**Kick-off memo: overground gait trainer**

Rehabilitation clinics want stroke and spinal patients to practise walking on a real floor. We will build them a walking exoskeleton for the legs, carried in a self-propelled wheeled frame. The clinics run the machines themselves and pay for repairs, done by a house technician with hand tools.

What it must do:
- Fit patients up to 100 kg, 1,550 to 1,900 mm tall, with hips 350 to 400 mm broad.
- Take a patient from a seat, hip joints 650 mm above the floor and knees at 90 degrees, to standing, and back down even without power.
- Walk at 0.4 m/s with legs that may be wholly limp.
- Carry a chosen share of the patient's weight while walking, up to 500 N.
- Bear 500 N on each forearm, and a 500 N forward pull at the chest when a patient slumps.
- Let one therapist fit a new patient in ten minutes without tools, then walk close behind.
- Let a stool with a 500 mm base roll in from the front.
- Pass a 900 mm door, fit a lift cabin 1,200 mm deep, and hold still on a 1 in 20 ramp.
- Weigh no more than 80 kg.
- Run 4 hours on a 25.2 V battery at a mean 70 W.

Use is indoors, with daily wiping. IEC 60601-1 applies. Patient and therapist each need a stop that no single fault defeats, and the lifting gear may have no gap that takes a finger.

We plan 100 machines a year at a production cost of €25,000 each. We are a small metalworking shop with a sewing room and one welder. Tooling for the whole product may cost €5,000.

## Design

**What the patient asks of the machine**

I start with the body. A thigh is about 0.245 of stature and a knee stands at about 0.285. Adding 32 mm for shoe and footplate, I need thighs of 380 to 466 mm and knee-to-floor lengths of 474 to 574 mm. I give the links 370 to 490 and 420 to 590.

A limp leg of a 100 kg patient weighs about 16 kg, centred 0.45 m below the hip. My links and foot add roughly 3.7 kg m. At 20 degrees ahead with a straight knee, the hip holds (7.2 + 3.7) × 9.81 × sin 20 = 37 N m. In stance, a full 980 N passing 60 mm behind the knee asks 59 N m. With 500 N taken off it is 29 N m. So weight relief also keeps the knee drives small.

**A frame with nothing on the floor**

The cheapest frame joins its two sides with a tube near the floor behind the patient. It fails: a long leg at 21 degrees of extension puts the ankle 1,010 × sin 21 = 362 mm behind the hip, and the heel would strike a tube under a column at 405 mm. The therapist's feet want that floor too. So the sides join at about hip height. Two 60 × 60 × 1.5 rails carry 50 × 50 × 1.5 uprights, and braced rafters rise from these to a 120 × 60 × 3 column.

The worst lean puts 1,000 N on the forearm rests, 555 mm ahead of the column, with about 340 N of pelvis and legs at 405 mm. That is 693 N m, or 31 MPa in the plain column and about 46 MPa across its row of three 16 mm cable holes. Each upright takes half the moment and sees 76 MPa, against the 235 at which mild steel S235 yields. The rafters, which are twisted as well, are to be worked out. Sawn, jig-drilled tube suits one welder.

The front wheels are driven. Two gear motors of 6 N m on 55 mm radius push with 218 N; 171 kg on the ramp asks 84 N, and about 50 N more for rolling. The motors stand inboard and leave 580 mm between them. At the widest hip setting the outermost part of the foot passes them with 28 mm to spare. The loose end of a foot strap, left to stand out 70 mm, would overlap them by 13 mm, and if it caught, the patient would trip. So it lies down along the shoe's outer side, in a keeper sewn to the strap. Braked castors follow behind.

**Lifting, and giving way**

One screw should both stand the patient up and set the weight relief. A 16 × 5 ball screw pushing from below would be in compression: 713 mm long with a root near 13 mm, it buckles at about 5.6 kN, under the drive's 6 kN peak. I hang it from an arm on the column's top, so it only pulls. The arm is 50 × 30 × 2. At 6 kN and 115 mm overhang it sees 230 MPa, so it is S355; S235 would be at its limit. The load is about 1,320 N against 3,000 N rated. The worm drive locks itself, and a handwheel lowers the patient without power.

A rigid lift would load and unload the patient at each step as the hips rise and fall. A counterweight for 500 N plus the machine's pelvis and legs would weigh over 80 kg, the whole allowance. So the pelvis floats on two springs, 8 N/mm together. Their 40 mm of preload, 320 N, carries nearly all of the pelvis and legs. Each further millimetre of lift takes 8 N off the patient. Buffers end it at 75 mm.

The carriage runs on two size 15 profile rails. A bent sheet shroud hides screw and springs, and a 5 mm web reaches out through its 8 mm slot. Each hip arm slides on four miniature blocks, and a spring pin locks its width in 10 mm steps.

**One joint, four times**

Four finished actuators at around €3,000 each would take half the target cost, so I build the joint from component sets. A planetary gearhead with its motor would be about twice as deep and, at the widest hips, stand beyond the rails. A strain wave set keeps the joint within 85 mm of the link plane. Hips and knees share it: 400 sets a year, and one kind of spare to stock.

The motor gives 0.6 N m × 100 × 70 % = 42 N m, and the reducer limits the peak to 110. At 2,000 rpm the joint turns at 120 degrees a second; a 55 degree knee swing in 0.6 s averages 92, and fits if speeding up and slowing down take at most 0.14 s each. A crossed roller bearing takes side loads: 100 N sideways at the sole of a 1,080 mm leg asks 2 × 108 / 0.064 = 3.4 kN of its 20.9 kN. Six M5 screws at 7 N m clamp the output with 42 kN. At friction 0.15 and their own 20.5 mm radius they hold 129 N m. A lug on the bearing ring meets an arc pocket in the link above, so the hard stops don't depend on software.

Housings, rings and bars are milled or turned from 7075, because they swing with the leg. Rotor shafts and output hubs are turned from 420 stainless. Moulds for the two cover shapes would exceed the €5,000, so I print them in PA12.

**Lengths, feet and holds**

Clamped telescopes would be cheaper, but the therapist would have to hold a limp leg while sliding them. I put a small self-locking screw in each link, worked by keys on its cover. The full 170 mm of shank travel takes 68 s. A 30 × 20 bar runs in acetal liners and keeps 54 mm of overlap at its longest.

The ankle isn't driven. A sprung plunger, 144 N at 42 mm, holds the toes up with 6 N m. The footplate is 8 mm 7075 over a cut rubber tread.

The forearm bow is 30 × 2.5 tube in S355. With 500 N on one tray it sees 88 MPa bending and 61 MPa torsion, 138 MPa combined. Each tray grips the bow by two clamps with levers, because screws would need a key for every patient. A hand's 3 N m on an M5 lever pulls with 3 kN; at friction 0.15 the two clamps hold 27 N m, against 15 N m when 500 N lies 30 mm beside the tube. Two 10 × 32 ribs behind the vest see about 30 MPa from a slump. Straps, body pads and vest are cut and sewn in house; the forearm pads are moulded in foam.

**Power and stopping**

The battery and main board sit in a box behind the column. Each leg has one fused cable with an M17 plug, and each link has its own servo board on a shared bus. Wheel cables run inside the frame tubes.

Two relays in series cut motor power. Every stop button opens both channels, and the brakes shut when power goes. Before a start, the point between the relays is tested, so one welded contact bars it. Buttons lie in both armrest grips and on the box.

**Building and mending**

The frame is welded and coated as one. Wheels, rails and lift follow. The carriage, complete with springs, goes up over the screw's free end. Then come beam, hip arms, back and armrests. Joints are built on their links at the bench and bolted on, then wired and covered. The shroud closes after that; box lid, vest and belt come last.

For repair, the cuff pads peel off and the thigh webbing folds aside to bare the screws behind them. A cover slides back along its cables once three screws, the brake's release knob and the cable grommets are out, and comes off when these cables and its keys are unplugged. Six M5 release a joint from the link above.

**Check against the brief**

- Patient size: met for legs and hips; link ranges as above, and 310 to 450 mm between the hip plates. Vest and armrests stand at one height above the hips, so their fit on the shortest and longest backs is to be tested.
- Seat to standing: met for reach. The lift spans hip heights of 570 to 1,190 mm; with springs on their buffers it still reaches 1,115, above the longest 1,080 mm leg. Hips bend 108 degrees, knees 112. Lowering without power is to be tested.
- Speed: wheels reach 0.5 m/s; gait at 0.4 m/s is to be tested.
- Relief of 500 N: missed as long as the patient can slip. The springs give it standing, at about 65 mm of float. There are no groin straps, so whether vest, belt and cuffs hold the patient up without slipping is to be tested. Slipping through means a fall, so two groin straps must be sewn and hung from the pelvis; their anchors, and the fitting time they cost, are to be worked out. The model below has neither these straps nor the shin guides and the carriage skirt that I call for further down; groin straps and skirt must be in before any patient is. In gait, 10 mm of hip rise or fall changes it by 80 N, and a deeper drop meets the buffer; to be tested.
- Forearm and chest loads: the bow sees 138 MPa of the 355 that S355 bears, and the ribs about 30 of some 240 for 6061-T6; welds, tray clamps and vest seams are to be tested.
- Fitting: ten minutes is to be tested. Lengths, width, straps and forearm trays need no tools, but the shin shells are moved with a key, so that part is missed. They must run in guides that the calf straps can't pull them out of, locked by spring pins. These guides are to be worked out; their hold under load, and that of the trays' levers, is to be tested.
- Walking close behind: 549 mm is free between the castors when they turn inward, and the box ends 527 mm behind the hips; to be tried with a therapist.
- Daily wiping: not shown. Paint, anodising and plastic can be wiped, but a cloth and webbing that stand it must be chosen, and all tested with the clinics' disinfectant.
- Stool: 580 mm is free between the wheels; rolling it in under the raised legs is to be tested. A level thigh asks (10 × 0.2 + 6 × 0.47) × 9.81 = 47 N m of the hip for the patient's leg alone, above the rated 42. So the joint brakes must hold the raised legs; the full load, with the machine's own links, is to be worked out. Door: met, 871 mm with castors crosswise. Cabin: met, 1,080 mm.
- Ramp: met; brakes hold 327 N against 84 N.
- Mass: budgeted at 62 kg, possibly 71 kg as built; to be weighed.
- Four hours: 280 Wh; to be tested. To last when worn to 80 %, the pack must hold 280 / 0.8 = 350 Wh new. With 2.9 Ah cells it would hold 292 Wh and fall short with age, so its 28 cells, four in parallel, are of 3.5 Ah: 4 × 3.5 × 25.2 = 353 Wh in the same room.
- Finger gap: met at the shroud, where no gap is wider than 8 mm; missed at the carriage, where about 30 mm stays open to the column behind it and 16 mm to the shroud in front, and at the pelvis beam, 11 mm from the shroud. A sheet skirt on carriage and beam must close all three to 8 mm or less all round. Its shape round the rails is to be worked out, and so is a new way for the height sensor's lead, which leaves its strip within the carriage's travel. IEC 60601-1 and the stop circuit: to be tested.
- €25,000 a machine and €5,000 for tooling: not costed. Both sums must be drawn up before release, the second with the forearm pads' mould and the welding jig. The shared joint, component sets, sawn frame and printed covers serve them.

Some weak spots stay open. The hub's 2 mm clamping flange may see 430 to 600 MPa, more than annealed 420 bears. So I buy the bar hardened and tempered to about 300 HB, where it yields near 800 MPa and can still be turned; the flange needs a test. Liner play of 0.25 mm becomes about 1.5 mm at the sole of the longest shank. The boards' supply limit allows peak torque only up to a third of full speed; what the gait asks above that is to be worked out. The passive ankle gives no push-off, and the gait test must show whether hips and wheels make up for it.

design.py (build123d, millimetres) builds the pieces and their assembly, and ends with product, the parts list, where each made piece names the folder of its shop programs. Its other words: bodies: what moves as one, the first standing still; joins: how the copies of a body hold; joints: a tree, each at 0 in the pose drawn; stops: copies that meet at the end of a range; couples: gears, screws, belts and cables; followers: pushed along until they touch; rolls: how it runs on the floor; springs: their two ends; order: each copy with the way it comes from, and how far; show: about six seconds of the product at work; along: threaded on before the wire is fixed; slings: cloth or cord fast to two bodies; carries: the load of its use; yearly: how many are made in a year; spec: the ratings, loads, sizes and flows of such a product; drives: what moves each axis; tools: tool points with their payload; harnesses: wires and cables with their ends, holds and runs, cut to length. Part 1 of 5:

FILE: design.py
"""Overground gait trainer: two powered legs on a lifting pelvis in a self-propelled frame."""
import functools
import math
from collections import defaultdict

from build123d import *

# The therapist's tablet is a unit of its own on a radio link, and is left out with the wearer.

LEFT, RIGHT = 1, -1  # the wearer's sides, as the sign of x
SIDES = {LEFT: "left", RIGHT: "right"}
UP, DOWN, FORE, AFT = (0, 0, 1), (0, 0, -1), (0, -1, 0), (0, 1, 0)
ALONG, BACK = (1, 0, 0), (-1, 0, 0)
PITCH = {2.5: 0.45, 3: 0.5, 4: 0.7, 5: 0.8, 6: 1, 8: 1.25, 10: 1.5, 12: 1.75}
CLEAR = {2.5: 2.9, 3: 3.4, 4: 4.5, 5: 5.5, 6: 6.6, 8: 9, 10: 10.5}
CAP_HEAD = {3: 5.5, 4: 7, 5: 8.5, 6: 10, 8: 13, 10: 16}
SINK = 2.24  # head of ISO 10642, in thread diameters


def sin(degrees):
    return math.sin(math.radians(degrees))


def cos(degrees):
    return math.cos(math.radians(degrees))


def tan(degrees):
    return math.tan(math.radians(degrees))


def polar(radius, degrees, z=0):
    return (radius * cos(degrees), radius * sin(degrees), z)


def circle_of(count, diameter, z, first=0):
    return [polar(diameter / 2, first + k * 360 / count, z) for k in range(count)]


def grid(xs, ys, zs):
    return [(x, y, z) for x in xs for y in ys for z in zs]


def level(points, z):
    return [(x, y, z) for x, y, _ in points]


def pair(half, middle=0):
    return (middle - half, middle + half)


# Frame
TRACK, RAIL, POST, TUBE_WALL, POST_WALL, TUBE_R = 710, 60, 50, 1.5, 1.5, 3
RAIL_TOP, RAIL_FRONT, RAIL_LENGTH = 175, -415, 1070
RAIL_UNDER = RAIL_TOP - RAIL
ARCH_Y, ARCH_CORNER, RAFTER_SLOPE, BRACE_SLOPE, BRACE_FOOT, GUSSET_RISE = 405, 743, 30, 60, 616, 182
COLUMN_W, COLUMN_D, COLUMN_WALL, COLUMN_R, COLUMN_FOOT, COLUMN_TOP = 120, 60, 3, 6, 535, 1470
COLUMN_FRONT = ARCH_Y - COLUMN_D / 2
COLUMN_REAR = COLUMN_FRONT + COLUMN_D
HANGER_W, HANGER_H, HANGER_WALL, HANGER_FRONT, HANGER_L, COLUMN_HEAD_T = 50, 30, 2, 212, 220, 3  # the lift hangs from this arm on the column's top
BRACE_LENGTH = (ARCH_CORNER - POST / 2 * tan(RAFTER_SLOPE) - BRACE_FOOT) / (sin(BRACE_SLOPE) - cos(BRACE_SLOPE) * tan(RAFTER_SLOPE))
TUBES = {  # width, height, wall, corner radius, length on the axis, mitre at each end
    "rail": (RAIL, RAIL, TUBE_WALL, TUBE_R, RAIL_LENGTH, 0, 0),
    "upright": (POST, POST, POST_WALL, TUBE_R, ARCH_CORNER - RAIL_TOP, 0, RAFTER_SLOPE),
    "gusset": (POST, POST, POST_WALL, TUBE_R, GUSSET_RISE / sin(45), -45, 45),
    "rafter": (POST, POST, POST_WALL, TUBE_R, (TRACK - COLUMN_W) / 2 / cos(RAFTER_SLOPE), -RAFTER_SLOPE, RAFTER_SLOPE),
    "brace": (POST, POST, POST_WALL, TUBE_R, BRACE_LENGTH, BRACE_SLOPE, -BRACE_SLOPE),
    "column": (COLUMN_W, COLUMN_D, COLUMN_WALL, COLUMN_R, COLUMN_TOP - COLUMN_FOOT, 0, 0),
    "hanger": (HANGER_W, HANGER_H, HANGER_WALL, TUBE_R, HANGER_L, 0, 0),
}
CABLE_WAY, PORT_D, VENT_D = 24, 10, 4
SOCKET_D, SOCKET_L, PLUG_D, PLUG_L, PLUG_GRIP = 17, 15, 21, 52, 10  # M17 circular connectors of legs and wheels
CASTOR_Y, CASTOR_H, CASTOR_D, CASTOR_TRAIL, BOSS_D, BOSS_FLANGE = 575, 100, 75, 30, 25, 54

# Front wheel; x points down, z outward from the gear motor's face
WHEEL_Y, WHEEL_D, RIM_D, WHEEL_FACE, TYRE = -350, 110, 80, 323, (15, 43)
BEAD_D, BEAD = 85, pair(3, sum(TYRE) / 2)  # the rim's rib, in a groove of the tyre
FORK_TOP, FORK_HALF, FORK_R, FORK_T, FORK_PAD, FORK_SPAN = WHEEL_D / 2 - RAIL_UNDER, 58, 49, 10, 12, 47
FORK_SCREWS = grid([FORK_TOP + FORK_PAD], pair(44), (20, 38))
CHEEK_SCREWS = grid([FORK_TOP + FORK_PAD / 2], pair(52.5), [FORK_SPAN])
DRUM_D, DRUM_L, DRUM_OUTPUT, WHEEL_SEAT, WHEEL_JOURNAL = 98, 33, 3, 19, 10.01
DRUM_SCREWS, DRUM_SOCKET = circle_of(6, 84, 5), (0, DRUM_D / 2 + SOCKET_L, -DRUM_L / 2)
WHEEL_SCREWS = circle_of(6, 28, 27)

# Lift
LIFT_STROKE, FLOAT_DOWN, FLOAT_UP = 620, 75, 25
GUIDE_X, GUIDE_MID, GUIDE_LENGTH, GUIDE_PITCH, GUIDE_W, GUIDE_H, BLOCK_HOLES = 40, 1005, 900, 60, 15, 28, 26
GUIDE_HOLES = [GUIDE_PITCH * k for k in range(-7, 8)]
PAD_W, PAD_BAR, PAD_T = 20, 5, 3
GUIDE_FOOT = COLUMN_FRONT - PAD_T
LIFT_Y, HANGER_UNDER = 260, COLUMN_TOP + COLUMN_HEAD_T  # between the legs' lanes
JACK_SEAT, JACK_BASE_T, JACK_MOTOR, JACK_MOTOR_D, LIFT_LEAD = HANGER_UNDER + HANGER_H, 6, (24, 135, 30), 44, (-43, -12)
JACK_SCREWS = [*grid(pair(17), [-33], [JACK_BASE_T]), (-10, 33, JACK_BASE_T)]
LIFT_SCREW_D, LIFT_SCREW_LEAD, LIFT_SCREW_L, HANGER_SLOT = 16, 5, 713, 20
NUT_D, NUT_L, NUT_FLANGE, NUT_FLANGE_T, NUT_FLATS = 28, 42, 48, 10, 40  # flanged ball nut 16 x 5 to DIN 69051
NUT_SCREWS = circle_of(4, 38, NUT_FLANGE_T, 45)
ROD_SPAN, ROD_D, YOKE_UNDER, YOKE_T, BUSH_FLANGE = 66, 10, 134, 16, 1
SHELF_UNDER, SHELF_W, SHELF_T, SHELF_H, SHELF_WEB, SHELF_GROOVE = 74, 40, 16, 40, 5, 8
SHROUD_HALF, SHROUD_T, SHROUD_SLOT, SHROUD_LAP, SHROUD_UNDER = 55.5, 0.8, 8, 15, 548  # no gap in it is wider than the slot
SHROUD = ([(0.2, -SHROUD_HALF), *(((HANGER_W + SHROUD_T) / 2, y, 1.5 * SHROUD_T) for y in pair(SHROUD_HALF)), (SHROUD_SLOT / 2, SHROUD_HALF)], SHROUD_T, HANGER_UNDER + SHROUD_LAP - SHROUD_UNDER)
SHROUD_SCREWS, FOOT_SCREW_Z = pair(28), 9
STRIP_ENDS, STRIP_T, STRIP_LEAD, MAGNET_STEM, MAGNET_Z = (610, 1405), 3.5, (-14, 1450), 38, 45  # the height sensor

HIP_Z, HIP_WIDTH, THIGH, SHANK = 856, 380, 385, 470
POSE = {LEFT: (11, 3, 0), RIGHT: (2, 20, 12)}
HIP_LOWEST, WIDTH_RANGE, THIGH_RANGE, SHANK_RANGE = 570, (320, 460), (370, 490), (420, 590)  # at its lowest the wearer sits
HIP_RANGE, KNEE_RANGE, ANKLE_RANGE = (-21, 108), (-2, 112), (-25, 15)

# Pelvis and carriage, with z from the middle of the hip arms
ARM_RISE, ARM_H, ARM_T, ARM_REAR, ARM_SOCKET, ARM_BEVEL = 106, 60, 24, 166, 10, 4
PELVIS_Z = HIP_Z + ARM_RISE
BACK_Y, BACK_T, BACK_TOP, RIB_T, RIB_DEPTH = 130, 4, 353, 10, 32
SLIDER_Y, SLIDER_L, SLIDER_H, SLIDER_T, SLIDER_SCREWS = 146, 154, 44, 20, pair(13)
SLIDER_FACE, SLIDER_PLATE_T, SLIDER_PLATE_H = 16, 8.5, 94
# Each hip arm slides on four long blocks, two on each of two size 15 miniature rails: 3 kN a block with the whole wearer on one side, against 9.1 kN
CROSS_LENGTH, CROSS_Z, CROSS_W, CROSS_RAIL_H, CROSS_H, CROSS_PITCH, CROSS_GROOVE, CROSS_SEAT = 390, 30, 15, 10, 16, 40, 1, 5.5
CROSS_BLOCK, CROSS_BLOCK_W, CROSS_SPREAD = 58.8, 32, 59
CROSS_HOLES, CROSS_BLOCK_HOLES = [CROSS_PITCH * (k + 0.5) for k in range(-5, 5)], grid(pair(12.5), pair(12.5), [CROSS_H])
BEAM_FRONT, BEAM_T, BEAM_H = SLIDER_Y + SLIDER_FACE + CROSS_H - CROSS_GROOVE, 16, 80
BEAM_REAR = BEAM_FRONT + BEAM_T
WIDTH_TRAVEL, SLIDER_HOME, SLIDER_END = (WIDTH_RANGE[1] - WIDTH_RANGE[0]) // 2, WIDTH_RANGE[0] / 2 + ARM_SOCKET, HIP_WIDTH / 2 + ARM_SOCKET
WIDTH_STOPS = grid((0, *pair(WIDTH_TRAVEL + CROSS_SPREAD + CROSS_BLOCK + CAP_HEAD[6])), [BEAM_FRONT], [16])
BLOCKS_FROM_END = pair(CROSS_SPREAD / 2, SLIDER_HOME - (CROSS_SPREAD + CROSS_BLOCK + CAP_HEAD[6]) / 2)
SLIDER_SEATS = [(x + u, SLIDER_FACE - SLIDER_PLATE_T, z + v) for x in BLOCKS_FROM_END for z in pair(CROSS_Z) for u, v, _ in CROSS_BLOCK_HOLES]
INDEX_X, INDEX_Z, INDEX_PITCH, INDEX_PIN, INDEX_THREAD = 110, -7, 10, 6, 20
INDEX_FACE = BEAM_REAR - INDEX_THREAD - 0.5 - SLIDER_Y
INDEX_HOLES = [(SLIDER_HOME - INDEX_X + x, INDEX_FACE, INDEX_Z) for x in range(0, WIDTH_TRAVEL + 1, INDEX_PITCH)]
CARRIAGE_REAR, CARRIAGE_T, BLOCK_Z = GUIDE_FOOT - GUIDE_H, 12, (-10, 95)
CARRIAGE_FRONT = CARRIAGE_REAR - CARRIAGE_T
OUTRIGGER_T, OUTRIGGER_TOP, BOW_CHEEK_T = 16, 82, 5
OUTRIGGER_OUT = GUIDE_X + OUTRIGGER_T / 2
RIB_X, CHEEK_OUT = OUTRIGGER_OUT + RIB_T / 2, OUTRIGGER_OUT + RIB_T + BOW_CHEEK_T
BLOCK_SCREWS = [(x + u, CARRIAGE_FRONT + 4.5, z + v) for x in pair(GUIDE_X) for z in BLOCK_Z for u in pair(BLOCK_HOLES / 2) for v in pair(BLOCK_HOLES / 2)]
ROOT_SCREWS = grid(pair(GUIDE_X), [CARRIAGE_REAR], (-26, 68))
BEAM_SCREWS = grid(pair(GUIDE_X), [BEAM_FRONT], pair(12))
BACK_SCREWS = grid(pair(RIB_X), [BACK_Y], (60, 125, 228, 340))
SHELF_SCREWS = grid(pair(11), [CARRIAGE_REAR], pair(12, SHELF_UNDER + SHELF_H / 2))
BOW_SCREWS = [(220, 2), (316, 2)]  # y, z; they pass through the bow's cheeks and the back ribs
# As drawn the float's two springs carry the pelvis and legs; each mm that the lift rises over the wearer's hips takes 8 N of the wearer, up to 600 N
FLOAT_FITTED, FLOAT_SEAT_T, SLEEVE_D, SLEEVE_BORE, BUFFER_H = 182, 3, 25, 10.2, 10
ROD_FOOT = PELVIS_Z + SHELF_UNDER - FLOAT_FITTED
FLOAT_SPRING = dict(wire=4, outer=36, active_coils=19.5, free_length=FLOAT_FITTED + 40)
ROD_L, SLEEVE_L = PELVIS_Z + YOKE_UNDER - ROD_FOOT, FLOAT_FITTED - FLOAT_DOWN - BUFFER_H
BUSH_TOP = FLOAT_FITTED + SHELF_T + BUSH_FLANGE
SPACER_D, SPACER_WALL, SPACER_L = 14, 1.5, ROD_L - BUSH_TOP - FLOAT_UP

# Link with its joint; x runs down the link, z outward from the wearer's side
HEAD_D, BOSS_OD, LINK_W, LINK_END, CAP_T, LINK_TOP, LINK_BLEND = 106, 98, 56, 280, 6, 36, 10
LID_T, LID_START, HEAD_UNDER = 5, 55, 15
BAR_W, BAR_T, BAR_MID, BAR_HOME, LINER_T, LINER_START, PEG_L, PEG_W, PEG_FROM_END = 30, 20, 17, 56, 2, 54, 8, 12, 8
CHANNEL_TOP, LINER_PLAY, PEG_TRAVEL = BAR_MID + BAR_T / 2 + LINER_T, 0.25, SHANK_RANGE[1] - SHANK_RANGE[0]
PEG_AT = {"hip": PEG_FROM_END + PEG_TRAVEL - (THIGH_RANGE[1] - THIGH_RANGE[0]), "knee": PEG_FROM_END}  # from the bar's end, so that the slot stops either bar at its longest
LID_SCREWS = grid((82, 140, 205, 268), pair(22), [0])
COVER_SCREWS, TAIL_SCREW = grid([66], pair(22), [0]), (236, 21)  # the tail has one, on the rear side; the length motor lies on the other
COVER_HOLES = COVER_SCREWS + grid(TAIL_SCREW[:1], pair(TAIL_SCREW[1]), [0])
CAP_SCREWS = grid([LINK_END + CAP_T], pair(22.5), [20])
SHIN_ARM_X, SHIN_ARM_Z, SHIN_ARM_ROWS, CUFF_X = 104, (14, 25), pair(10), 178
CUFF_SCREWS = grid(pair(25), pair(7), [0])
SCALE, TICK_Z, TICK_W, TICK_DEPTH = range(125, 230, 10), (16.5, 25.5), 2, 0.4
# Inside of the joint
DISH_BACK, DISH_FLOOR, DISH_RIM, DISH_BOSS_D = -5, 4.5, 14, 60  # the floor takes the leg's side moments; its back is flush with the thigh shell
LUG_RADII, LUG_HALF, LUG_TIP = (36, 47), 10, 1.8  # the stop lug on the bearing ring; its half width in degrees
BEARING_BORE, BEARING_OD, BEARING_Z, BEARING_W, RING_T, SEAL_OD = 50, 80, 9, 13, 4, 70
NIP = 0.1  # both rings of the output bearing stand proud of their seats, so that the screws clamp them
HUB_FACE, FLEX_Z, FLEX_BORE, SPLINE_Z, SPLINE_OD, SPLINE_TOP, WAVE_Z, WAVE_BORE, RATIO = 11, 24, 24, 34, 85, 41, 34.7, 16, 100
OUTPUT_SCREWS = circle_of(6, 41, DISH_BACK + 5.2)  # they clamp the inner ring through the hub's flange, and are tightened to 7 N m
RING_SCREWS = [polar(44.5, a, BEARING_Z - RING_T) for half in (25, 65, 110, 155) for a in pair(half)]  # uneven, so that the ring fits one way only
FLEX_SCREWS = circle_of(12, 32, FLEX_Z + 3, 15)  # the pattern of a short cup of size 25; class 12.9, tightened to 4.5 N m
WAVE_SCREWS = circle_of(4, 24, WAVE_Z)
FLANGE_TOP, MOTOR_TOP, BARREL_D = 45, 66, 68
SPLINE_SCREWS = circle_of(12, 75, FLANGE_TOP, 15)
STATOR_OD, STATOR_Z, STATOR_L, WINDING_H, ROTOR_BORE, ROTOR_Z, ROTOR_L = 60, 45.5, 12, 3.5, 33, 44.5, 14
JOURNAL_D, JOURNAL_OD, JOURNAL_W, JOURNAL_Z, SHAFT_FLAT = 10, 19, 5, (20, 62), 4.3
PRELOAD_H = 1.6  # the wave washer under the lower bearing holds the rotor up against the wave generator's thrust
BRAKE_D, BRAKE_TOP, BRAKE_BORE = 56, 79, 24
RELEASE_ANGLE, RELEASE_SWING, RELEASE_Z, RELEASE_T, RELEASE_R, KNOB_STEM, KNOB_THREAD = 105, 20, 73, 6, 46, 4, 8  # the brake's hand release, behind the joint
SHAFT_TOP, SHAFT_BORE, ROD_BUSH_L, SENSOR_ROD_D, SENSOR_ROD_WALL, SENSOR_ROD_ENDS = 74, 5.5, 4, 4, 1, (12, 74.5)
MAGNET_D, MAGNET = 6, (75.5, 78)  # on the axis, where the brake's stray field has no part in the sensor's plane
BRAKE_SCREWS = circle_of(3, 48, MOTOR_TOP + 8, 60)
ENCODER_Z, ENCODER_T = 80, 1
ENCODER_POSTS = circle_of(2, 63, MOTOR_TOP, 90)
ENCODER_OUTLINE = [(-5, -35), (5, -35), (11, -8), (39, -8), (39, 8), (11, 8), (5, 35), (-5, 35), (-11, 8), (-11, -8)]
SERVO_X, SERVO_Z, SERVO_SIZE, BOARD_T = 166, 49, (112, 48), 1.6
SERVO_HOLES = grid(pair(36), pair(20.5), [0])
SPINDLE_Z, SPINDLE_BLOCK, TROUGH_FLOOR, SPINDLE_D, SPIGOT_X, SPIGOT_D = 40, 242, 32, 8, 254, 10
GEAR_MOTOR, GEAR_MOTOR_D, GEAR_MOTOR_Y, GEAR_CASE_END = (206, 263), 15.8, 16.5, 271  # folded back beside the lead screw
SPINDLE_SCREWS = grid([276], pair(13.5), [2 * SPINDLE_Z - LINK_TOP])

# Cover
COVER_D, COVER_TOP, COVER_EDGE, COVER_WALL, COVER_BLEND = 108, 85, 16, 2, 8
COVER_END = LINK_END + CAP_T
TAIL_TOP, TAIL_CROWN, TAIL_EDGE = [(0, 72), (170, 70.5), (COVER_END, 63)], 900, 9
KEYPAD_X, KEYPAD_Z, KEYPAD_SIZE = 91, 47.5, (35, 16)
INLET_Z, INLET_ANGLES, OUTLET, COVER_PORT_D = 56, {"hip": 135, "knee": 68}, (262, 46), 14  # the ports pass finished plugs

# Ankle and foot
ANKLE_H, ANKLE_PIN_D, ANKLE_ROOF, ANKLE_HALF, ANKLE_BUTTON, ANKLE_CLIP, TONGUE_T, EAR_R = 70, 16, 17, 28, 37, 25, 12, 15
CLEVIS = pair(TONGUE_T / 2 + 0.1, BAR_MID)
# Behind the pin a sprung plunger lifts the toes as far as level, with 6 N m there and 14 N m at the lower stop; its screw sets 4 to 7 N m
SPRING_Y, BARREL_HALF, BARREL_TOP, SPRING_BORE, TAIL_X, TAIL_R = 42, 10, 147, 14.5, 4, 5
PLUNGER_D, PLUNGER_SEAT, PLUNGER_TOP, ANKLE_FITTED, SETTER_D, SETTER_PITCH, SETTER_L, SETTER_THREAD = 10, 33, 37, 95, 16, 1.5, 10, 19
ANKLE_SPRING = dict(wire=2.5, outer=14, active_coils=24, free_length=ANKLE_FITTED + 13.5)
PLATE_T, TREAD_T, FOOT_OFFSET, FOOT_STRAP_Y, FOOT_STRAP_HALF = 8, 4, -70, -112, 55
STIRRUP_FOOT = ANKLE_H - TREAD_T - PLATE_T
STIRRUP_SCREWS, STIRRUP_TOE = (-37, -12, 13, 38), -45
SOLE = [(-46, 90, 36), (-48, -40, 150), (-64, -85, 40), (-64, -140, 40), (-52, -200, 30), (52, -200, 30), (64, -140, 40), (64, -95, 60)]
HEEL_CUP = ([(-38, 63), (-24, 83, 30), (24, 83, 30), (38, 63)], 8, 25)
HEEL_SCREWS = grid(pair(8), [HEEL_CUP[0][1][1]], [0])

# Armrests and handles
BOW_D, BOW_WALL, BOW_HALF, BOW_Z, BOW_FRONT, BOW_REAR, BOW_R = 30, 2.5, 304, 1083, -338, 185, 90
BOW_PORT_X, CHEEK_CLIP, GRIP_PLUG = -44, (284, 48), (-8, 2)
GRIP, GRIP_D, GRIP_MOUTH, BUTTON_D, BUTTON_H = (-100, 18), 38, 22, 19, 12  # a hand's breadth stands beyond the tray, and the button lies 4 deep in the end
REST_Y, REST_W, REST_L, TRAY_T, CLAMP_TOP, CLAMP_T, CLAMP_SPAN, CLAMP_SCREW_Y = -150, 126, 200, 3, 22, 18, 110, -22
TRAY_SCREWS = pair(15)
TRAY_FLAT, TRAY_SLOPE, TRAY_BEND, CLAMP_HALF = 40, 30, 27, 21


def under_tray(side, drop, half):
    """The bend and the end of a line that follows the tray's underside outward, drop below it."""
    bend = TRAY_FLAT + drop * tan(TRAY_SLOPE / 2)
    return (side * bend, -drop, TRAY_BEND + drop), (side * half, (half - bend) * tan(TRAY_SLOPE) - drop)


def round_tray(side):
    """A strap's way from under the tray round its edge."""
    bend, edge = under_tray(side, 1.5, REST_W / 2 + 3)
    return (side * 26, -1.5), bend, (*edge, 4.5)


TRAY = ([*under_tray(RIGHT, -TRAY_T / 2, REST_W / 2 - 1)[::-1], *under_tray(LEFT, -TRAY_T / 2, REST_W / 2 - 1)], TRAY_T, REST_L)
HANDLE_D, HANDLE_WALL, HANDLE_OUT, HANDLE_Z, HANDLE_SPAN, HANDLE_R, HANDLE_PLATE_T = 25, 1.5, 252, 1110, 220, 50, 5
PLATE_SCREWS = grid(pair(18), pair(20), [HANDLE_PLATE_T])
HANDLE_SCREWS = [(x, leg + y, z) for leg in pair(HANDLE_SPAN / 2) for x, y, z in PLATE_SCREWS]

# Straps, pads and bent sheet: corners (x, y, radius) of the centre line, thickness, width
THIGH_SHELL = ([(12.5, 51), (2.5, 29.5, 70.5), (2.5, -84.5, 70.5), (100, -84.5)], 5, 90)
THIGH_BAND = ([(78, 81), (6, 81, 67), (6, -81, 67), (169, -81, 67), (169, 81, 67), (86, 81)], 2, 70)  # open in front, where the strap closes it
THIGH_RIVETS, RIVET_HOLE = grid((79, 92), [-80], pair(18)), 5.2
THIGH_PAD = ([(165.5, -1), (165.5, -77.5, 63.5), (9.5, -77.5, 63.5), (9.5, 77.5, 63.5), (165.5, 77.5, 63.5), (165.5, 1)], 5, 116)
THIGH_STRAP = ([(-100, 52), (-50, 83.5, 115), (48, 83.5, 105), (78, 63)], 3, 68)
THIGH_MIDDLE, THIGH_STRAP_SET = 87, {LEFT: (4, 12, 20), RIGHT: (-8, -7, 8)}  # shift, rise and slant as fastened
EYELET_D, EYELETS = 6, grid([THIGH_MIDDLE + 7], [THIGH_PAD[0][3][1] + THIGH_PAD[1] / 2], pair(48))
SHIN_MIDDLE, SHIN_X = 76, 118
SHIN_PAD = ([(-66.5, -5.5), (-50, 60.5, 42.5), (50, 60.5, 42.5), (66.5, -5.5)], 5, 146)
SHIN_LINING = ([(-60, 0), (-46.1, 55.5, 37.5), (46.1, 55.5, 37.5), (60, 0)], 5, 134)
SHIN_SHELL = ([(-60, 40.5), (-36, 64.5, 46.5), (36, 64.5, 46.5), (60, 40.5)], 3, 122)
SHIN_HEM = ([(-53, 49.6), (-36.9, 66, 48), (36.9, 66, 48), (53, 49.6)], 6, 11)
SHIN_ARM_H, SHIN_ROOT_H, SHIN_ROOT_T, SHIN_ROOT, SHIN_TIP = 20, 36, 15, (-32, -7), (66, 77)
SHIN_SCREWS, SHIN_HEIGHTS = pair(8), [SHIN_X - SHIN_ARM_X - 14 * k for k in range(3)]
CALF_T, CALF_W, CALF_RIVET_FROM_TIP, CALF_RIVETS = 3, 70, 9, pair(20)


def on_wing(side, from_tip, above):
    """A place over the outer face of one of the shin shell's wings, which slope at 45 degrees."""
    (x, y), out = SHIN_SHELL[0][-1], SHIN_SHELL[1] / 2 + above
    return side * (x + (out - from_tip) * cos(45)), y + (out + from_tip) * sin(45)


def along_wing(side):
    return on_wing(side, 27, CALF_T / 2), (*on_wing(side, -5.4, CALF_T / 2), 12)


CALF_STRAP = ([*along_wing(RIGHT), (-72.2, -12, 60), (-58, -68, 50), (58, -68, 50), (75, -10, 60), (64, 78.5, 42), (-16, 78.5)], CALF_T, CALF_W)
CALF_TAB = ([*along_wing(LEFT), (71.9, -9.7, 57), (55.7, -65, 47), (15, -65)], CALF_T, CALF_W)
FOOT_STRAP = ([(-FOOT_STRAP_HALF, 48), (-FOOT_STRAP_HALF, -1.5, 4.5), (FOOT_STRAP_HALF, -1.5, 4.5), (FOOT_STRAP_HALF, 94, 44), (-12, 94)], 3, 48)  # open over the instep
FOOT_TAB = ([(-68, 2), (-58, 22, 20), (-58, 97, 47), (58, 97, 47), (58, 24)], 3, 44)  # its loose end lies down the shoe's outer side, clear of the wheel motors
FOOT_KEEPER, FOOT_KEEPER_Z = ([(52.75, 10), (52.75, 25.5, 1.5), (60.25, 25.5, 1.5), (60.25, -25.5, 1.5), (52.75, -25.5, 1.5), (52.75, -10)], 1.5, 12), 42
FOREARM_STRAP = ([*round_tray(RIGHT), (-66, 73, 46), (56, 73, 50), (104, 36)], 3, 50)
FOREARM_LOOP = ([*round_tray(LEFT), (66, 70, 44), (-18, 70)], 3, 50)
BELT_Y, BELT_TILT, BELT_SLOT, BELT_POST = -18, 13, 7, 10
BELT = ([(182, -2.4), (187, -2.4, 3), (187, -12, 3), (218, -12, 4), (218, 0, 4), (176, 0, 10), (150, -116, 85), (-150, -116, 85), (-176, 0, 10), (-292, 0, 110), (-350, -136)], 2, 45)
BELT_PAD = ([(165.3, -32), (147.2, -112.5, 81.5), (-147.2, -112.5, 81.5), (-165.3, -32)], 5, 70)
BELT_LOOP = ([(169.1, -40), (151.6, -118, 87), (-151.6, -118, 87), (-169.1, -40)], 2, 39)
VEST_Z, VEST_BAND, VEST_NECK, VEST_FRONT, VEST_BACK_T, SHOULDER_X = 1060, 72, 180, -128, 5, 111
VEST_REAR = BACK_Y - VEST_BACK_T
VEST_WING = ([(50, VEST_REAR - 2.5), (168, VEST_REAR - 2.5, 85), (168, VEST_FRONT, 55), (0.5, VEST_FRONT)], 5, 236)
SHOULDER_STRAP = ([(VEST_FRONT - 5, 196), (VEST_FRONT - 5, 264, 70), (-62, 341, 75), (55, 341, 75), (VEST_REAR - 2.5, 280, 60), (VEST_REAR - 2.5, 205)], 5, 66)
SHOULDER_TAB = ([(VEST_FRONT - 8.5, 201), (VEST_FRONT - 8.5, 265.4, 73.5), (VEST_FRONT + 12.2, 287.8)], 2, 56)
VEST_WEB_W, VEST_WEB_T, LOOP_T = 45, 2, 2
VEST_FLAP = ([(-34, 2), (46, -8, 22), (78, 170, 26), (-4, VEST_NECK)], 5)
BINDING_W, BINDING_T, THIGH_STRAP_TIPS, SHOULDER_TAB_TIPS = 6, 1, (24, 3), (22, 3)  # the tape that is sewn round free edges; only its outer half is drawn
VEST_SCREWS = grid(pair(RIB_X), [VEST_REAR - VEST_WEB_T], (100, 160, 220))

# Control box, from the middle of its front wall
BOX_W, BOX_H, BOX_D, BOX_T, BOX_LID_T, BOX_Z = 260, 320, 90, 2, 1.5, 1100
BOX_BODY = ([(BOX_D - 1, 138), (BOX_D - 1, BOX_H / 2 - 1, 3), (1, BOX_H / 2 - 1, 3), (1, 1 - BOX_H / 2, 3), (BOX_D - 1, 1 - BOX_H / 2, 3), (BOX_D - 1, -138)], BOX_T, BOX_W)
BOX_LID = ([(-BOX_W / 2 - 3, 0), *((x, BOX_D + BOX_LID_T / 2, 1.5 * BOX_LID_T) for x in pair(BOX_W / 2 + 3)), (BOX_W / 2 + 3, 0)], BOX_LID_T, BOX_H)
BOX_SCREWS = grid(pair(40), [BOX_T], (-60, 140))
BOX_LID_SCREWS = grid(pair(100), [BOX_D + BOX_LID_T], pair(146))
BATTERY_SIZE = (140, 70, 80)
BATTERY_Z = BOX_T - BOX_H / 2 + BATTERY_SIZE[2] / 2
BATTERY_STRAP = ([(-98, 3), (-71, 3, 3), (-71, 73, 3), (71, 73, 3), (71, 3, 3), (98, 3)], BOX_T, 30)
STRAP_SCREWS = grid(pair(88), [2 * BOX_T], [BATTERY_Z + 10])
MAIN_SIZE, MAIN_Z, MAIN_STANDOFF, RADIO_SOCKET = (170, 110), 62, 10, (54, 24)
MAIN_HOLES = grid((-80, 0, 80), pair(50), [0])
BOX_PORTS = {"stop": (-116, 10), "left wheel": (28, -35), "right wheel": (-28, -35), "lift": (0, -35), "height": (STRIP_LEAD[0], -57)}  # x, z
LEG_SOCKETS = {side: (side * 116, 0, -55) for side in SIDES}
OUTLETS = {"left leg": (-67, "J7", "J8"), "left wheel": (-38, "J9", "J10"), "right wheel": (38, "J11", "J12"), "right leg": (67, "J13", "J14")}  # x on the main board, power and bus sockets
PANEL = {"stop": (0, 56), "switch": (70, 56), "charge": (-90, 56), "aerial": (-50, 56)}  # x, y on the top wall


def turned(*profile):
    """Half a section (radius, z), to be revolved about z."""
    with BuildSketch(Plane.XZ) as section:
        Polygon(*profile, align=None)
    return section.sketch


def disc(diameter, low, high, mode=Mode.ADD):
    with Locations((0, 0, (low + high) / 2)):
        Cylinder(diameter / 2, high - low, mode=mode)


def block(xs, ys, zs, mode=Mode.ADD):
    with Locations(tuple(sum(span) / 2 for span in (xs, ys, zs))):
        Box(*(abs(span[1] - span[0]) for span in (xs, ys, zs)), mode=mode)


def facing(points, into):
    """A place at each point, with its -z along into."""
    return [Plane(point, z_dir=-Vector(into)).location for point in points]


def holes(points, into, diameter, depth):
    with Locations(*facing(points, into)):
        Cylinder(diameter / 2, depth, align=(Align.CENTER, Align.CENTER, Align.MAX), mode=Mode.SUBTRACT)


def sunk_holes(points, into, thread, depth):
    holes(points, into, CLEAR[thread], depth)
    with Locations(*facing(points, into)):
        Cone(thread / 2, SINK * thread / 2, (SINK - 1) * thread / 2, align=(Align.CENTER, Align.CENTER, Align.MAX), mode=Mode.SUBTRACT)


def bored_holes(seats, into, thread, depth, head_depth):
    """Clearance holes under counterbores for socket screws; seats: where the heads bear."""
    holes(seats, into, CLEAR[thread], depth)
    holes(seats, -Vector(into), {2.5: 5, 4: 8, 5: 9.5}[thread], head_depth)


def lead_in(diameter, z, into, size=0.5):
    """Chamfer on the mouth of a bore round z."""
    with Locations(*facing([(0, 0, z)], into)):
        Cone(diameter / 2, diameter / 2 + size, size, align=(Align.CENTER, Align.CENTER, Align.MAX), mode=Mode.SUBTRACT)


def bend_at(before, corner, after):
    """Start, middle and end of the arc that rounds a corner, each with the way to its left."""
    here = Vector(*corner[:2])
    come, go = (here - Vector(*before[:2])).normalized(), (Vector(*after[:2]) - here).normalized()
    turn = math.degrees(math.atan2(come.cross(go).Z, come.dot(go)))
    radius = math.copysign(corner[2], turn)
    lefts = [come.rotate(Axis.Z, 90 + turn * share) for share in (0, 0.5, 1)]
    centre = here - come * radius * tan(turn / 2) + lefts[0] * radius
    return [(centre - left * radius, left) for left in lefts]


def outline(corners, plane=Plane.XY):
    """A closed outline through corners (x, y) or (x, y, radius)."""
    stops = [[point for point, _ in bend_at(corners[k - 1], corner, corners[(k + 1) % len(corners)])] if len(corner) > 2 else [Vector(*corner)] for k, corner in enumerate(corners)]
    with BuildSketch(plane) as sketch:
        with BuildLine():
            for k, points in enumerate(stops):
                Line(stops[k - 1][-1], points[0])
                if len(points) > 1:
                    ThreePointArc(*points)
        make_face()
    return sketch.sketch


def window(xs, ys, radius, plane=Plane.XY):
    return outline([(xs[0], ys[0], radius), (xs[1], ys[0], radius), (xs[1], ys[1], radius), (xs[0], ys[1], radius)], plane)


def sector(radii, first, last, z, corner=0):
    """Part of a ring round z, from the first angle to the last."""
    with BuildSketch(Plane.XY.offset(z)) as sketch:
        with BuildLine():
            for radius in radii:
                CenterArc((0, 0), radius, first, last - first)
            for angle in (first, last):
                Line(*(polar(radius, angle) for radius in radii))
        make_face()
        if corner:
            fillet(sketch.vertices(), corner)
    return sketch.sketch


def mirrored(part, plane):
    with BuildPart() as other:
        add(part)
        mirror(about=plane, mode=Mode.REPLACE)
    return other.part


def stations(corners):
    """Both ends and every bend of an open centre line, as lists of (point, way to its left)."""
    left_of = lambda a, b: (Vector(*b[:2]) - Vector(*a[:2])).normalized().rotate(Axis.Z, 90)
    bends = [bend_at(*corners[k:k + 3]) for k in range(len(corners) - 2)]
    return [[(Vector(*corners[0]), left_of(*corners[:2]))], *bends, [(Vector(*corners[-1]), left_of(*corners[-2:]))]]


def band(corners, thickness, width, plane=Plane.XY, tips=(0, 0)):
    """A strip bent along a centre line, half its width to each side of the plane; tips: corner radius at each end."""
    stops = stations(corners)
    with BuildPart() as strip:
        with BuildSketch(plane):
            with BuildLine():
                for offset in pair(thickness / 2):
                    flank = [[point + left * offset for point, left in stop] for stop in stops]
                    for last, points in zip(flank, flank[1:]):
                        Line(last[-1], points[0])
                        if len(points) > 1:
                            ThreePointArc(*points)
                for point, left in stops[0] + stops[-1]:
                    Line(point - left * thickness / 2, point + left * thickness / 2)
            make_face()
        extrude(amount=width / 2, both=True)
        for (point, _), radius in zip(stops[0] + stops[-1], tips):
            if radius:
                fillet([strip.edges().sort_by_distance(plane.from_local_coords(point + Vector(0, 0, z)))[0] for z in pair(width / 2)], radius)
    return strip.part


def outside_of(corners, thickness, width):
    """The layer of binding tape on a strap's outer face."""
    first, *bends, last = stations(corners)
    by = (thickness + BINDING_T) / 2
    ends = [tuple(point + left * by)[:2] for point, left in first + last]
    middle = [(*tuple(Vector(x, y) + half * by / half.dot(start))[:2], radius - math.copysign(by, start.cross(half).Z)) for (x, y, radius), ((_, start), (_, half), _) in zip(corners[1:], bends)]
    return [ends[0], *middle, ends[1]], BINDING_T, width


def binding(strap, tips, plane=Plane.XY):
    """Runs along both edges of a strap, and round its free end."""
    (end, *rest), thickness, width = layer = outside_of(*strap)
    inset = Vector(*end) + (Vector(*rest[0][:2]) - Vector(*end)).normalized() * BINDING_W
    with BuildPart() as tape:
        add(band(*layer, plane, (tips[0], 0)))
        add(band([(inset.X, inset.Y), *rest], 2 * thickness, width - 2 * BINDING_W, plane, (tips[0] - BINDING_W, 0)), mode=Mode.SUBTRACT)
    return tape.part


def across(y):
    """The plane (x, z) at y; it extrudes forward."""
    return Plane.XZ.offset(-y)


# ---- Frame


def tube(width, height, wall, radius, length, start, end):
    """Steel box tube along x, mitred at both ends."""
    with BuildPart() as part:
        with BuildSketch(Plane.YZ.offset(-width)):
            RectangleRounded(width, height, radius)
            RectangleRounded(width - 2 * wall, height - 2 * wall, radius - wall, mode=Mode.SUBTRACT)
        extrude(amount=length + 2 * width)
        reach = width / 2 + 1
        cuts = outline([(-reach * tan(start), -reach), (length - reach * tan(end), -reach), (length + reach * tan(end), reach), (reach * tan(start), reach)])
        extrude(cuts, height, both=True, mode=Mode.INTERSECT)
    return part.part


WHEEL_LEAD_Y = WHEEL_Y + 175


def rail_holes(side):
    return [([(WHEEL_Y + y - RAIL_FRONT, side * (TRACK / 2 - WHEEL_FACE - z), -RAIL / 2) for _, y, z in FORK_SCREWS], UP, CLEAR[6]),
            ([(WHEEL_LEAD_Y - RAIL_FRONT, 0, -RAIL / 2)], UP, PORT_D),
            ([(CASTOR_Y - RAIL_FRONT, 0, -RAIL / 2)], UP, BOSS_D),
            ([(ARCH_Y - RAIL_FRONT, 0, RAIL / 2)], DOWN, CABLE_WAY)]


def base_rail(side):
    with BuildPart() as rail:
        add(tube(*TUBES["rail"]))
        for group in rail_holes(side):
            holes(*group, TUBE_WALL)
    return rail.part


def make_left_base_rail():
    return base_rail(LEFT)


def make_right_base_rail():
    return base_rail(RIGHT)


def make_upright():
    return tube(*TUBES["upright"])


def make_rafter():
    return tube(*TUBES["rafter"])


def vent(name):
    return [(TUBES[name][4] / 2, 0, -POST / 2)]


def vented_tube(name):
    with BuildPart() as part:
        add(tube(*TUBES[name]))
        holes(vent(name), UP, VENT_D, POST_WALL)
    return part.part


def make_gusset():
    return vented_tube("gusset")


def make_brace():
    return vented_tube("brace")


RAFTER_HEAD = ARCH_CORNER + (TRACK - COLUMN_W) / 2 * tan(RAFTER_SLOPE)
GUIDE_THREADS = (grid([GUIDE_MID + z - COLUMN_FOOT for z in GUIDE_HOLES], pair(GUIDE_X), [-COLUMN_D / 2]), UP, 4)
COLUMN_THREADS = [([(BOX_Z + z - COLUMN_FOOT, x, COLUMN_D / 2) for x, _, z in BOX_SCREWS], DOWN, 4),
                  *(([(HANDLE_Z + z - COLUMN_FOOT, side * COLUMN_W / 2, y) for y, z, _ in HANDLE_SCREWS], (0, -side, 0), 4) for side in SIDES)]
COLUMN_PORTS = [([(BOX_Z + z - COLUMN_FOOT, x, COLUMN_D / 2) for x, z in BOX_PORTS.values() if abs(x) < COLUMN_W / 2], DOWN, 16),
                ([(STRIP_LEAD[1] - COLUMN_FOOT, STRIP_LEAD[0], -COLUMN_D / 2)], UP, PORT_D),
                *(([(z, side * COLUMN_W / 2, 0)], (0, -side, 0), d) for side in SIDES for z, d in ((FOOT_SCREW_Z, CLEAR[3]), (RAFTER_HEAD - COLUMN_FOOT, CABLE_WAY)))]


def make_column():
    """x runs up, y across, z rearward."""
    with BuildPart() as column:
        add(tube(*TUBES["column"]))
        for group in [GUIDE_THREADS] + COLUMN_THREADS + COLUMN_PORTS:
            holes(*group, COLUMN_WALL)
    return column.part


def make_rail_pad():
    """Stitch-welded on the column; both pads are then milled in one set-up, each to a seat and a shoulder for a size 15 profile rail, and stay bare."""
    with BuildPart() as pad:
        block(pair(GUIDE_LENGTH / 2), pair(PAD_W / 2), (0, PAD_BAR))
        block(pair(GUIDE_LENGTH / 2), (-PAD_W, GUIDE_W / 2), (PAD_T, PAD_BAR), Mode.SUBTRACT)
        holes(grid(GUIDE_HOLES, [0], [0]), UP, 4, PAD_T)
    return pad.part


def make_column_head():
    """Closes the column under the hanger; it stands half a wall back, for the weld."""
    with BuildPart() as plate:
        extrude(window(pair((COLUMN_W - COLUMN_WALL) / 2), pair((COLUMN_D - COLUMN_WALL) / 2), COLUMN_R - COLUMN_WALL / 2), COLUMN_HEAD_T)
        holes([(*LIFT_LEAD, 0)], UP, PORT_D, COLUMN_HEAD_T)
    return plate.part


HANGER_AXIS = LIFT_Y - HANGER_FRONT
HANGER_THREADS = [([(HANGER_AXIS + y, -x, HANGER_H / 2) for x, y, _ in JACK_SCREWS], DOWN, 4),
                  *((grid([HANGER_AXIS + y for y in SHROUD_SCREWS], [side * HANGER_W / 2], [(SHROUD_LAP - HANGER_H) / 2]), (0, -side, 0), 3) for side in SIDES)]


def make_lift_hanger():
    """The lift actuator stands on it, and its screw comes in through the slot; x runs rearward."""
    with BuildPart() as hanger:
        add(tube(*TUBES["hanger"]))
        with BuildSketch():
            SlotCenterToCenter(2 * HANGER_AXIS, HANGER_SLOT)
        extrude(amount=HANGER_H, both=True, mode=Mode.SUBTRACT)
        for group in HANGER_THREADS:
            holes(*group, HANGER_WALL)
    return hanger.part


def make_castor_boss():
    drop = RAIL_UNDER - CASTOR_H
    with BuildPart() as boss:  # takes the castor's M12 stem; its flange reaches to the rail's side walls
        revolve(turned((6, 0), (17, 0), (18, 1), (18, drop - 5), (BOSS_FLANGE / 2, drop - 3), (BOSS_FLANGE / 2, drop), (BOSS_D / 2 - 0.15, drop), (BOSS_D / 2 - 0.15, 25), (BOSS_D / 2 - 1.15, 26), (6, 26)), Axis.Z)
    return boss.part


def make_nut_plate():
    with BuildPart() as plate:
        extrude(window(pair(52), (11, 47), 3), 6)
        extrude(window(pair(33), (18, 40), 5), 6, mode=Mode.SUBTRACT)
        holes([(y, z, 0) for _, y, z in FORK_SCREWS], UP, 6, 6)
    return plate.part


def fork_side(radius):
    """Wide under the rail, round at the axle."""
    shoulder = FORK_TOP + FORK_PAD + 2
    lean = math.degrees(math.atan2(FORK_HALF, shoulder) - math.acos(radius / math.hypot(FORK_HALF, shoulder)))
    with BuildSketch() as side:
        with BuildLine():
            Polyline(polar(radius, lean), (shoulder, FORK_HALF), (FORK_TOP, FORK_HALF), (FORK_TOP, -FORK_HALF), (shoulder, -FORK_HALF), polar(radius, -lean))
            ThreePointArc(polar(radius, -lean), (radius, 0), polar(radius, lean))
        make_face()
    return side.sketch


def make_wheel_fork():
    with BuildPart() as fork:
        block((FORK_TOP, FORK_TOP + FORK_PAD), pair(FORK_HALF), (FORK_T, FORK_SPAN))
        disc(WHEEL_D + 4, FORK_T, FORK_SPAN, Mode.SUBTRACT)
        extrude(fork_side(FORK_R), FORK_T)
        disc(44, 0, FORK_T, Mode.SUBTRACT)
        bored_holes(DRUM_SCREWS, DOWN, 4, 5, 5)
        holes(FORK_SCREWS, BACK, CLEAR[6], FORK_PAD)
        holes(CHEEK_SCREWS, DOWN, 5, 14)
    return fork.part


def make_fork_cheek():
    with BuildPart() as cheek:
        extrude(fork_side(FORK_R - 2), FORK_T)
        disc(WHEEL_SEAT, 0, 6.3, Mode.SUBTRACT)  # H7 for bearing 6800, which floats
        disc(16.5, 0, 7, Mode.SUBTRACT)
        lead_in(WHEEL_SEAT, 0, UP)
        holes(level(CHEEK_SCREWS, 0), UP, CLEAR[5], FORK_T)
        for first in range(6, 360, 120):  # pockets on the wheel's side
            extrude(sector((16, 41), first, first + 108, 0, 5), FORK_T - 3, mode=Mode.SUBTRACT)
    return cheek.part


def make_wheel_hub():
    inner, outer = TYRE
    with BuildPart() as hub:
        revolve(turned((0, DRUM_OUTPUT - 2), (7.5, DRUM_OUTPUT - 2), (7.98, DRUM_OUTPUT - 1.5), (7.98, DRUM_OUTPUT), (19, DRUM_OUTPUT), (19, inner), (RIM_D / 2 - 1, inner), (RIM_D / 2, inner + 1),
                       (RIM_D / 2, outer - 1), (RIM_D / 2 - 1, outer), (6, outer), (6, FORK_SPAN + 1), (WHEEL_JOURNAL / 2, FORK_SPAN + 1), (WHEEL_JOURNAL / 2, FORK_SPAN + 5.5), (4.5, FORK_SPAN + 6), (0, FORK_SPAN + 6)), Axis.Z)
        disc(BEAD_D, *BEAD)
        bored_holes(WHEEL_SCREWS, DOWN, 4, 24, 16)
        holes(circle_of(6, 58, outer), DOWN, 16, outer - inner)
    return hub.part


# ---- Lift and pelvis


def make_carriage_plate():
    with BuildPart() as plate:
        extrude(window(pair(62), (-BEAM_H / 2, BLOCK_Z[1] + 22), 6, across(CARRIAGE_REAR)), CARRIAGE_T)
        bored_holes(BLOCK_SCREWS, AFT, 4, CARRIAGE_T, 4.5)
        sunk_holes(ROOT_SCREWS, FORE, 8, CARRIAGE_T)
        holes(SHELF_SCREWS, FORE, CLEAR[6], CARRIAGE_T)
        holes([(0, CARRIAGE_REAR, MAGNET_Z)], FORE, 8, CARRIAGE_T)  # the height sensor's magnet
        extrude(window(pair(18), (-26, 28), 9, across(CARRIAGE_REAR)), CARRIAGE_T, mode=Mode.SUBTRACT)
    return plate.part


OUTRIGGER_THREADS = [([(0, BEAM_REAR, z) for x, _, z in BEAM_SCREWS if x > 0], AFT, 8, 22), ([(0, CARRIAGE_FRONT, z) for x, _, z in ROOT_SCREWS if x > 0], FORE, 8, 22)]


def make_outrigger():
    """One at each side of the lift's shroud."""
    half, front, rear = BEAM_H / 2, BOW_SCREWS[0][0] + 12, BOW_SCREWS[1][0] - 12
    with BuildPart() as arm:
        extrude(outline([(BEAM_REAR, -half), (CARRIAGE_FRONT, -half), (CARRIAGE_FRONT, OUTRIGGER_TOP), (CARRIAGE_FRONT - 25, OUTRIGGER_TOP, 20), (BEAM_REAR + 25, half, 20), (BEAM_REAR, half)], Plane.YZ), OUTRIGGER_T / 2, both=True)
        for side in SIDES:
            pocket = outline([(front, 8 - half, 7), (rear, 8 - half, 7), (rear, OUTRIGGER_TOP - 11, 7), (front, half - 3, 7)], Plane.YZ.offset(side * OUTRIGGER_T / 2))
            extrude(pocket, -side * 6, mode=Mode.SUBTRACT)
        holes([(OUTRIGGER_T / 2, y, z) for y, z in BOW_SCREWS], BACK, 10, OUTRIGGER_T)
        for group in OUTRIGGER_THREADS:
            holes(*group)
    return arm.part


SHELF_ROOT = CARRIAGE_FRONT - LIFT_Y
SHELF_FOOT_T = SHELF_ROOT - SHROUD_HALF - SHELF_GROOVE / 2
SHELF_THREADS = [(x, SHELF_ROOT, z - SHELF_UNDER) for x, _, z in SHELF_SCREWS]


def shelf_blank():
    with BuildPart() as blank:
        extrude(window(pair(SHELF_W / 2), (-(ROD_SPAN + FLOAT_SPRING["outer"]) / 2, SHELF_ROOT), 3), SHELF_H)
        block(pair(SHELF_W), (-ROD_SPAN, ROD_SPAN / 2 + 10), (SHELF_T, SHELF_H), Mode.SUBTRACT)
        disc(LIFT_SCREW_D + 8, 0, SHELF_T, Mode.SUBTRACT)
        holes(grid([0], pair(ROD_SPAN / 2), [0]), UP, ROD_D + 2, SHELF_T)  # H7 for the bushes
    return blank.part


def make_spring_shelf():
    """Lies on the springs, and carries the carriage by a web that runs in the shroud's slot; y runs rearward from the lift's screw."""
    with BuildPart() as shelf:
        add(shelf_blank())
        for side in SIDES:
            block((side * SHELF_WEB / 2, side * SHELF_W), pair(SHELF_GROOVE / 2, SHROUD_HALF), (0, SHELF_H), Mode.SUBTRACT)
        fillet(shelf.edges().filter_by(Axis.Z).filter_by(lambda edge: abs(abs(edge.center().X) - SHELF_WEB / 2) < 0.01), 1)
        holes(SHELF_THREADS, FORE, 6, SHELF_FOOT_T)
    return shelf.part


def make_lift_yoke():
    """Screwed to the lift's nut; the two float rods hang from it."""
    with BuildPart() as yoke:
        extrude(window(pair(NUT_FLATS / 2), pair(ROD_SPAN / 2 + 8), 12), YOKE_T)
        disc(NUT_D + 0.5, 0, YOKE_T, Mode.SUBTRACT)  # the nut finds its place before its screws are drawn tight
        holes(level(NUT_SCREWS, 0), UP, 5, YOKE_T)
        holes(grid([0], pair(ROD_SPAN / 2), [0]), UP, CLEAR[6], YOKE_T)
    return yoke.part


def make_lift_shroud():
    """One of two like halves round the screw, nut and springs; its rear flange is cut back for the hanger and the foot."""
    end = SHROUD[2] / 2
    with BuildPart() as half:
        add(band(*SHROUD))
        for z in pair(end):
            block((0, HANGER_W), pair(2.5, SHROUD_HALF), pair(SHROUD_LAP + 1, z), Mode.SUBTRACT)
        holes(grid([HANGER_W / 2], SHROUD_SCREWS, pair(end - SHROUD_LAP / 2)), ALONG, CLEAR[3], SHROUD_T)
    return half.part


FOOT_PLUG_HALF = COLUMN_W / 2 - COLUMN_WALL - 0.2

def foot_inserts(side):
    return [*grid([side * HANGER_W / 2], SHROUD_SCREWS, [SHROUD_UNDER + SHROUD_LAP / 2 - COLUMN_FOOT]), (side * FOOT_PLUG_HALF, ARCH_Y - LIFT_Y, FOOT_SCREW_Z)]


def make_shroud_foot():
    """Closes the column and the shroud from below, and steadies the one on the other; y runs rearward from the lift's screw."""
    wall, sole, nose, half, middle = 2.5, -6, SHROUD_UNDER - COLUMN_FOOT, SHROUD_HALF - 1.5, ARCH_Y - LIFT_Y
    top, depth = nose + SHROUD_LAP, FOOT_PLUG_HALF - (COLUMN_W - COLUMN_D) / 2
    with BuildPart() as foot:
        extrude(outline([(-half, nose), (half - 5, sole, 20), (middle, sole), (middle, 0), (half, 0, 8), (half, top), (-half, top)], Plane.YZ), HANGER_W / 2, both=True)
        extrude(window(pair(COLUMN_W / 2), pair(COLUMN_D / 2, middle), COLUMN_R), sole)
        extrude(window(pair(FOOT_PLUG_HALF), pair(depth, middle), 4), 2 * FOOT_SCREW_Z)
        chamfer(foot.edges().filter_by_position(Axis.Z, *pair(0.01, 2 * FOOT_SCREW_Z)).filter_by_position(Axis.Y, middle - COLUMN_D, middle + COLUMN_D), 1)
        extrude(window(pair(FOOT_PLUG_HALF - wall), pair(depth - wall, middle), 2, Plane.XY.offset(sole + wall)), top, mode=Mode.SUBTRACT)
        extrude(outline([(wall - half, nose + wall, 2), (half - wall, sole + wall, 2), (half - wall, top), (wall - half, top)], Plane.YZ), HANGER_W / 2 - wall, both=True, mode=Mode.SUBTRACT)
        for side in SIDES:
            with Locations(*facing(foot_inserts(side), (-side, 0, 0))):
                Cylinder(4.5, 9, align=(Align.CENTER, Align.CENTER, Align.MAX))
            holes(foot_inserts(side), (-side, 0, 0), 4, 7.5)
    return foot.part


def make_float_rod():
    with BuildPart() as rod:
        disc(ROD_D, 0, ROD_L)
        holes([(0, 0, ROD_L)], DOWN, 6, 18)
        holes([(0, 0, 0)], UP, 6, 18)
    return rod.part


def make_float_sleeve():
    """Guides the spring, and carries the buffer that is the lower stop of the float."""
    return ring(SLEEVE_BORE, SLEEVE_D, 0, SLEEVE_L)


def make_float_spacer():
    """Rides on the bush, and meets the yoke at the top of the float."""
    with BuildPart() as spacer:
        disc(SPACER_D, 0, SPACER_L)
        disc(SPACER_D - 2 * SPACER_WALL, 0, SPACER_L, Mode.SUBTRACT)
    return spacer.part


def coil(spring, length):
    with BuildPart() as part:
        disc(spring["outer"], 0, length)
        disc(spring["outer"] - 2 * spring["wire"], 0, length, Mode.SUBTRACT)
    return part.part


def make_float_spring():
    return coil(FLOAT_SPRING, FLOAT_FITTED)


def make_pelvis_beam():
    half = WIDTH_STOPS[-1][0] + 7.2
    with BuildPart() as beam:
        extrude(window(pair(half), pair(BEAM_H / 2), 2, across(BEAM_REAR)), BEAM_T)
        for z in pair(CROSS_Z):  # each rail lies against the lower flank
            block(pair(half), pair(CROSS_GROOVE, BEAM_FRONT), (z - CROSS_W / 2, z + CROSS_W / 2 + 0.5), Mode.SUBTRACT)
        for xs, zs in (((-half + 16, -INDEX_X - 20), pair(14)), (pair(24), (-16, 6)), ((INDEX_X + 20, half - 16), pair(14))):
            extrude(window(xs, zs, 9, across(BEAM_REAR)), BEAM_T, mode=Mode.SUBTRACT)
        sunk_holes(BEAM_SCREWS, AFT, 8, BEAM_T)
        holes(grid(CROSS_HOLES, [BEAM_FRONT], pair(CROSS_Z)), AFT, 3, 12)
        holes(WIDTH_STOPS, AFT, 6, BEAM_T)
        holes(grid(pair(INDEX_X), [BEAM_FRONT], [INDEX_Z]), AFT, 12, BEAM_T)  # M12 x 1.5 for the index plungers
    return beam.part
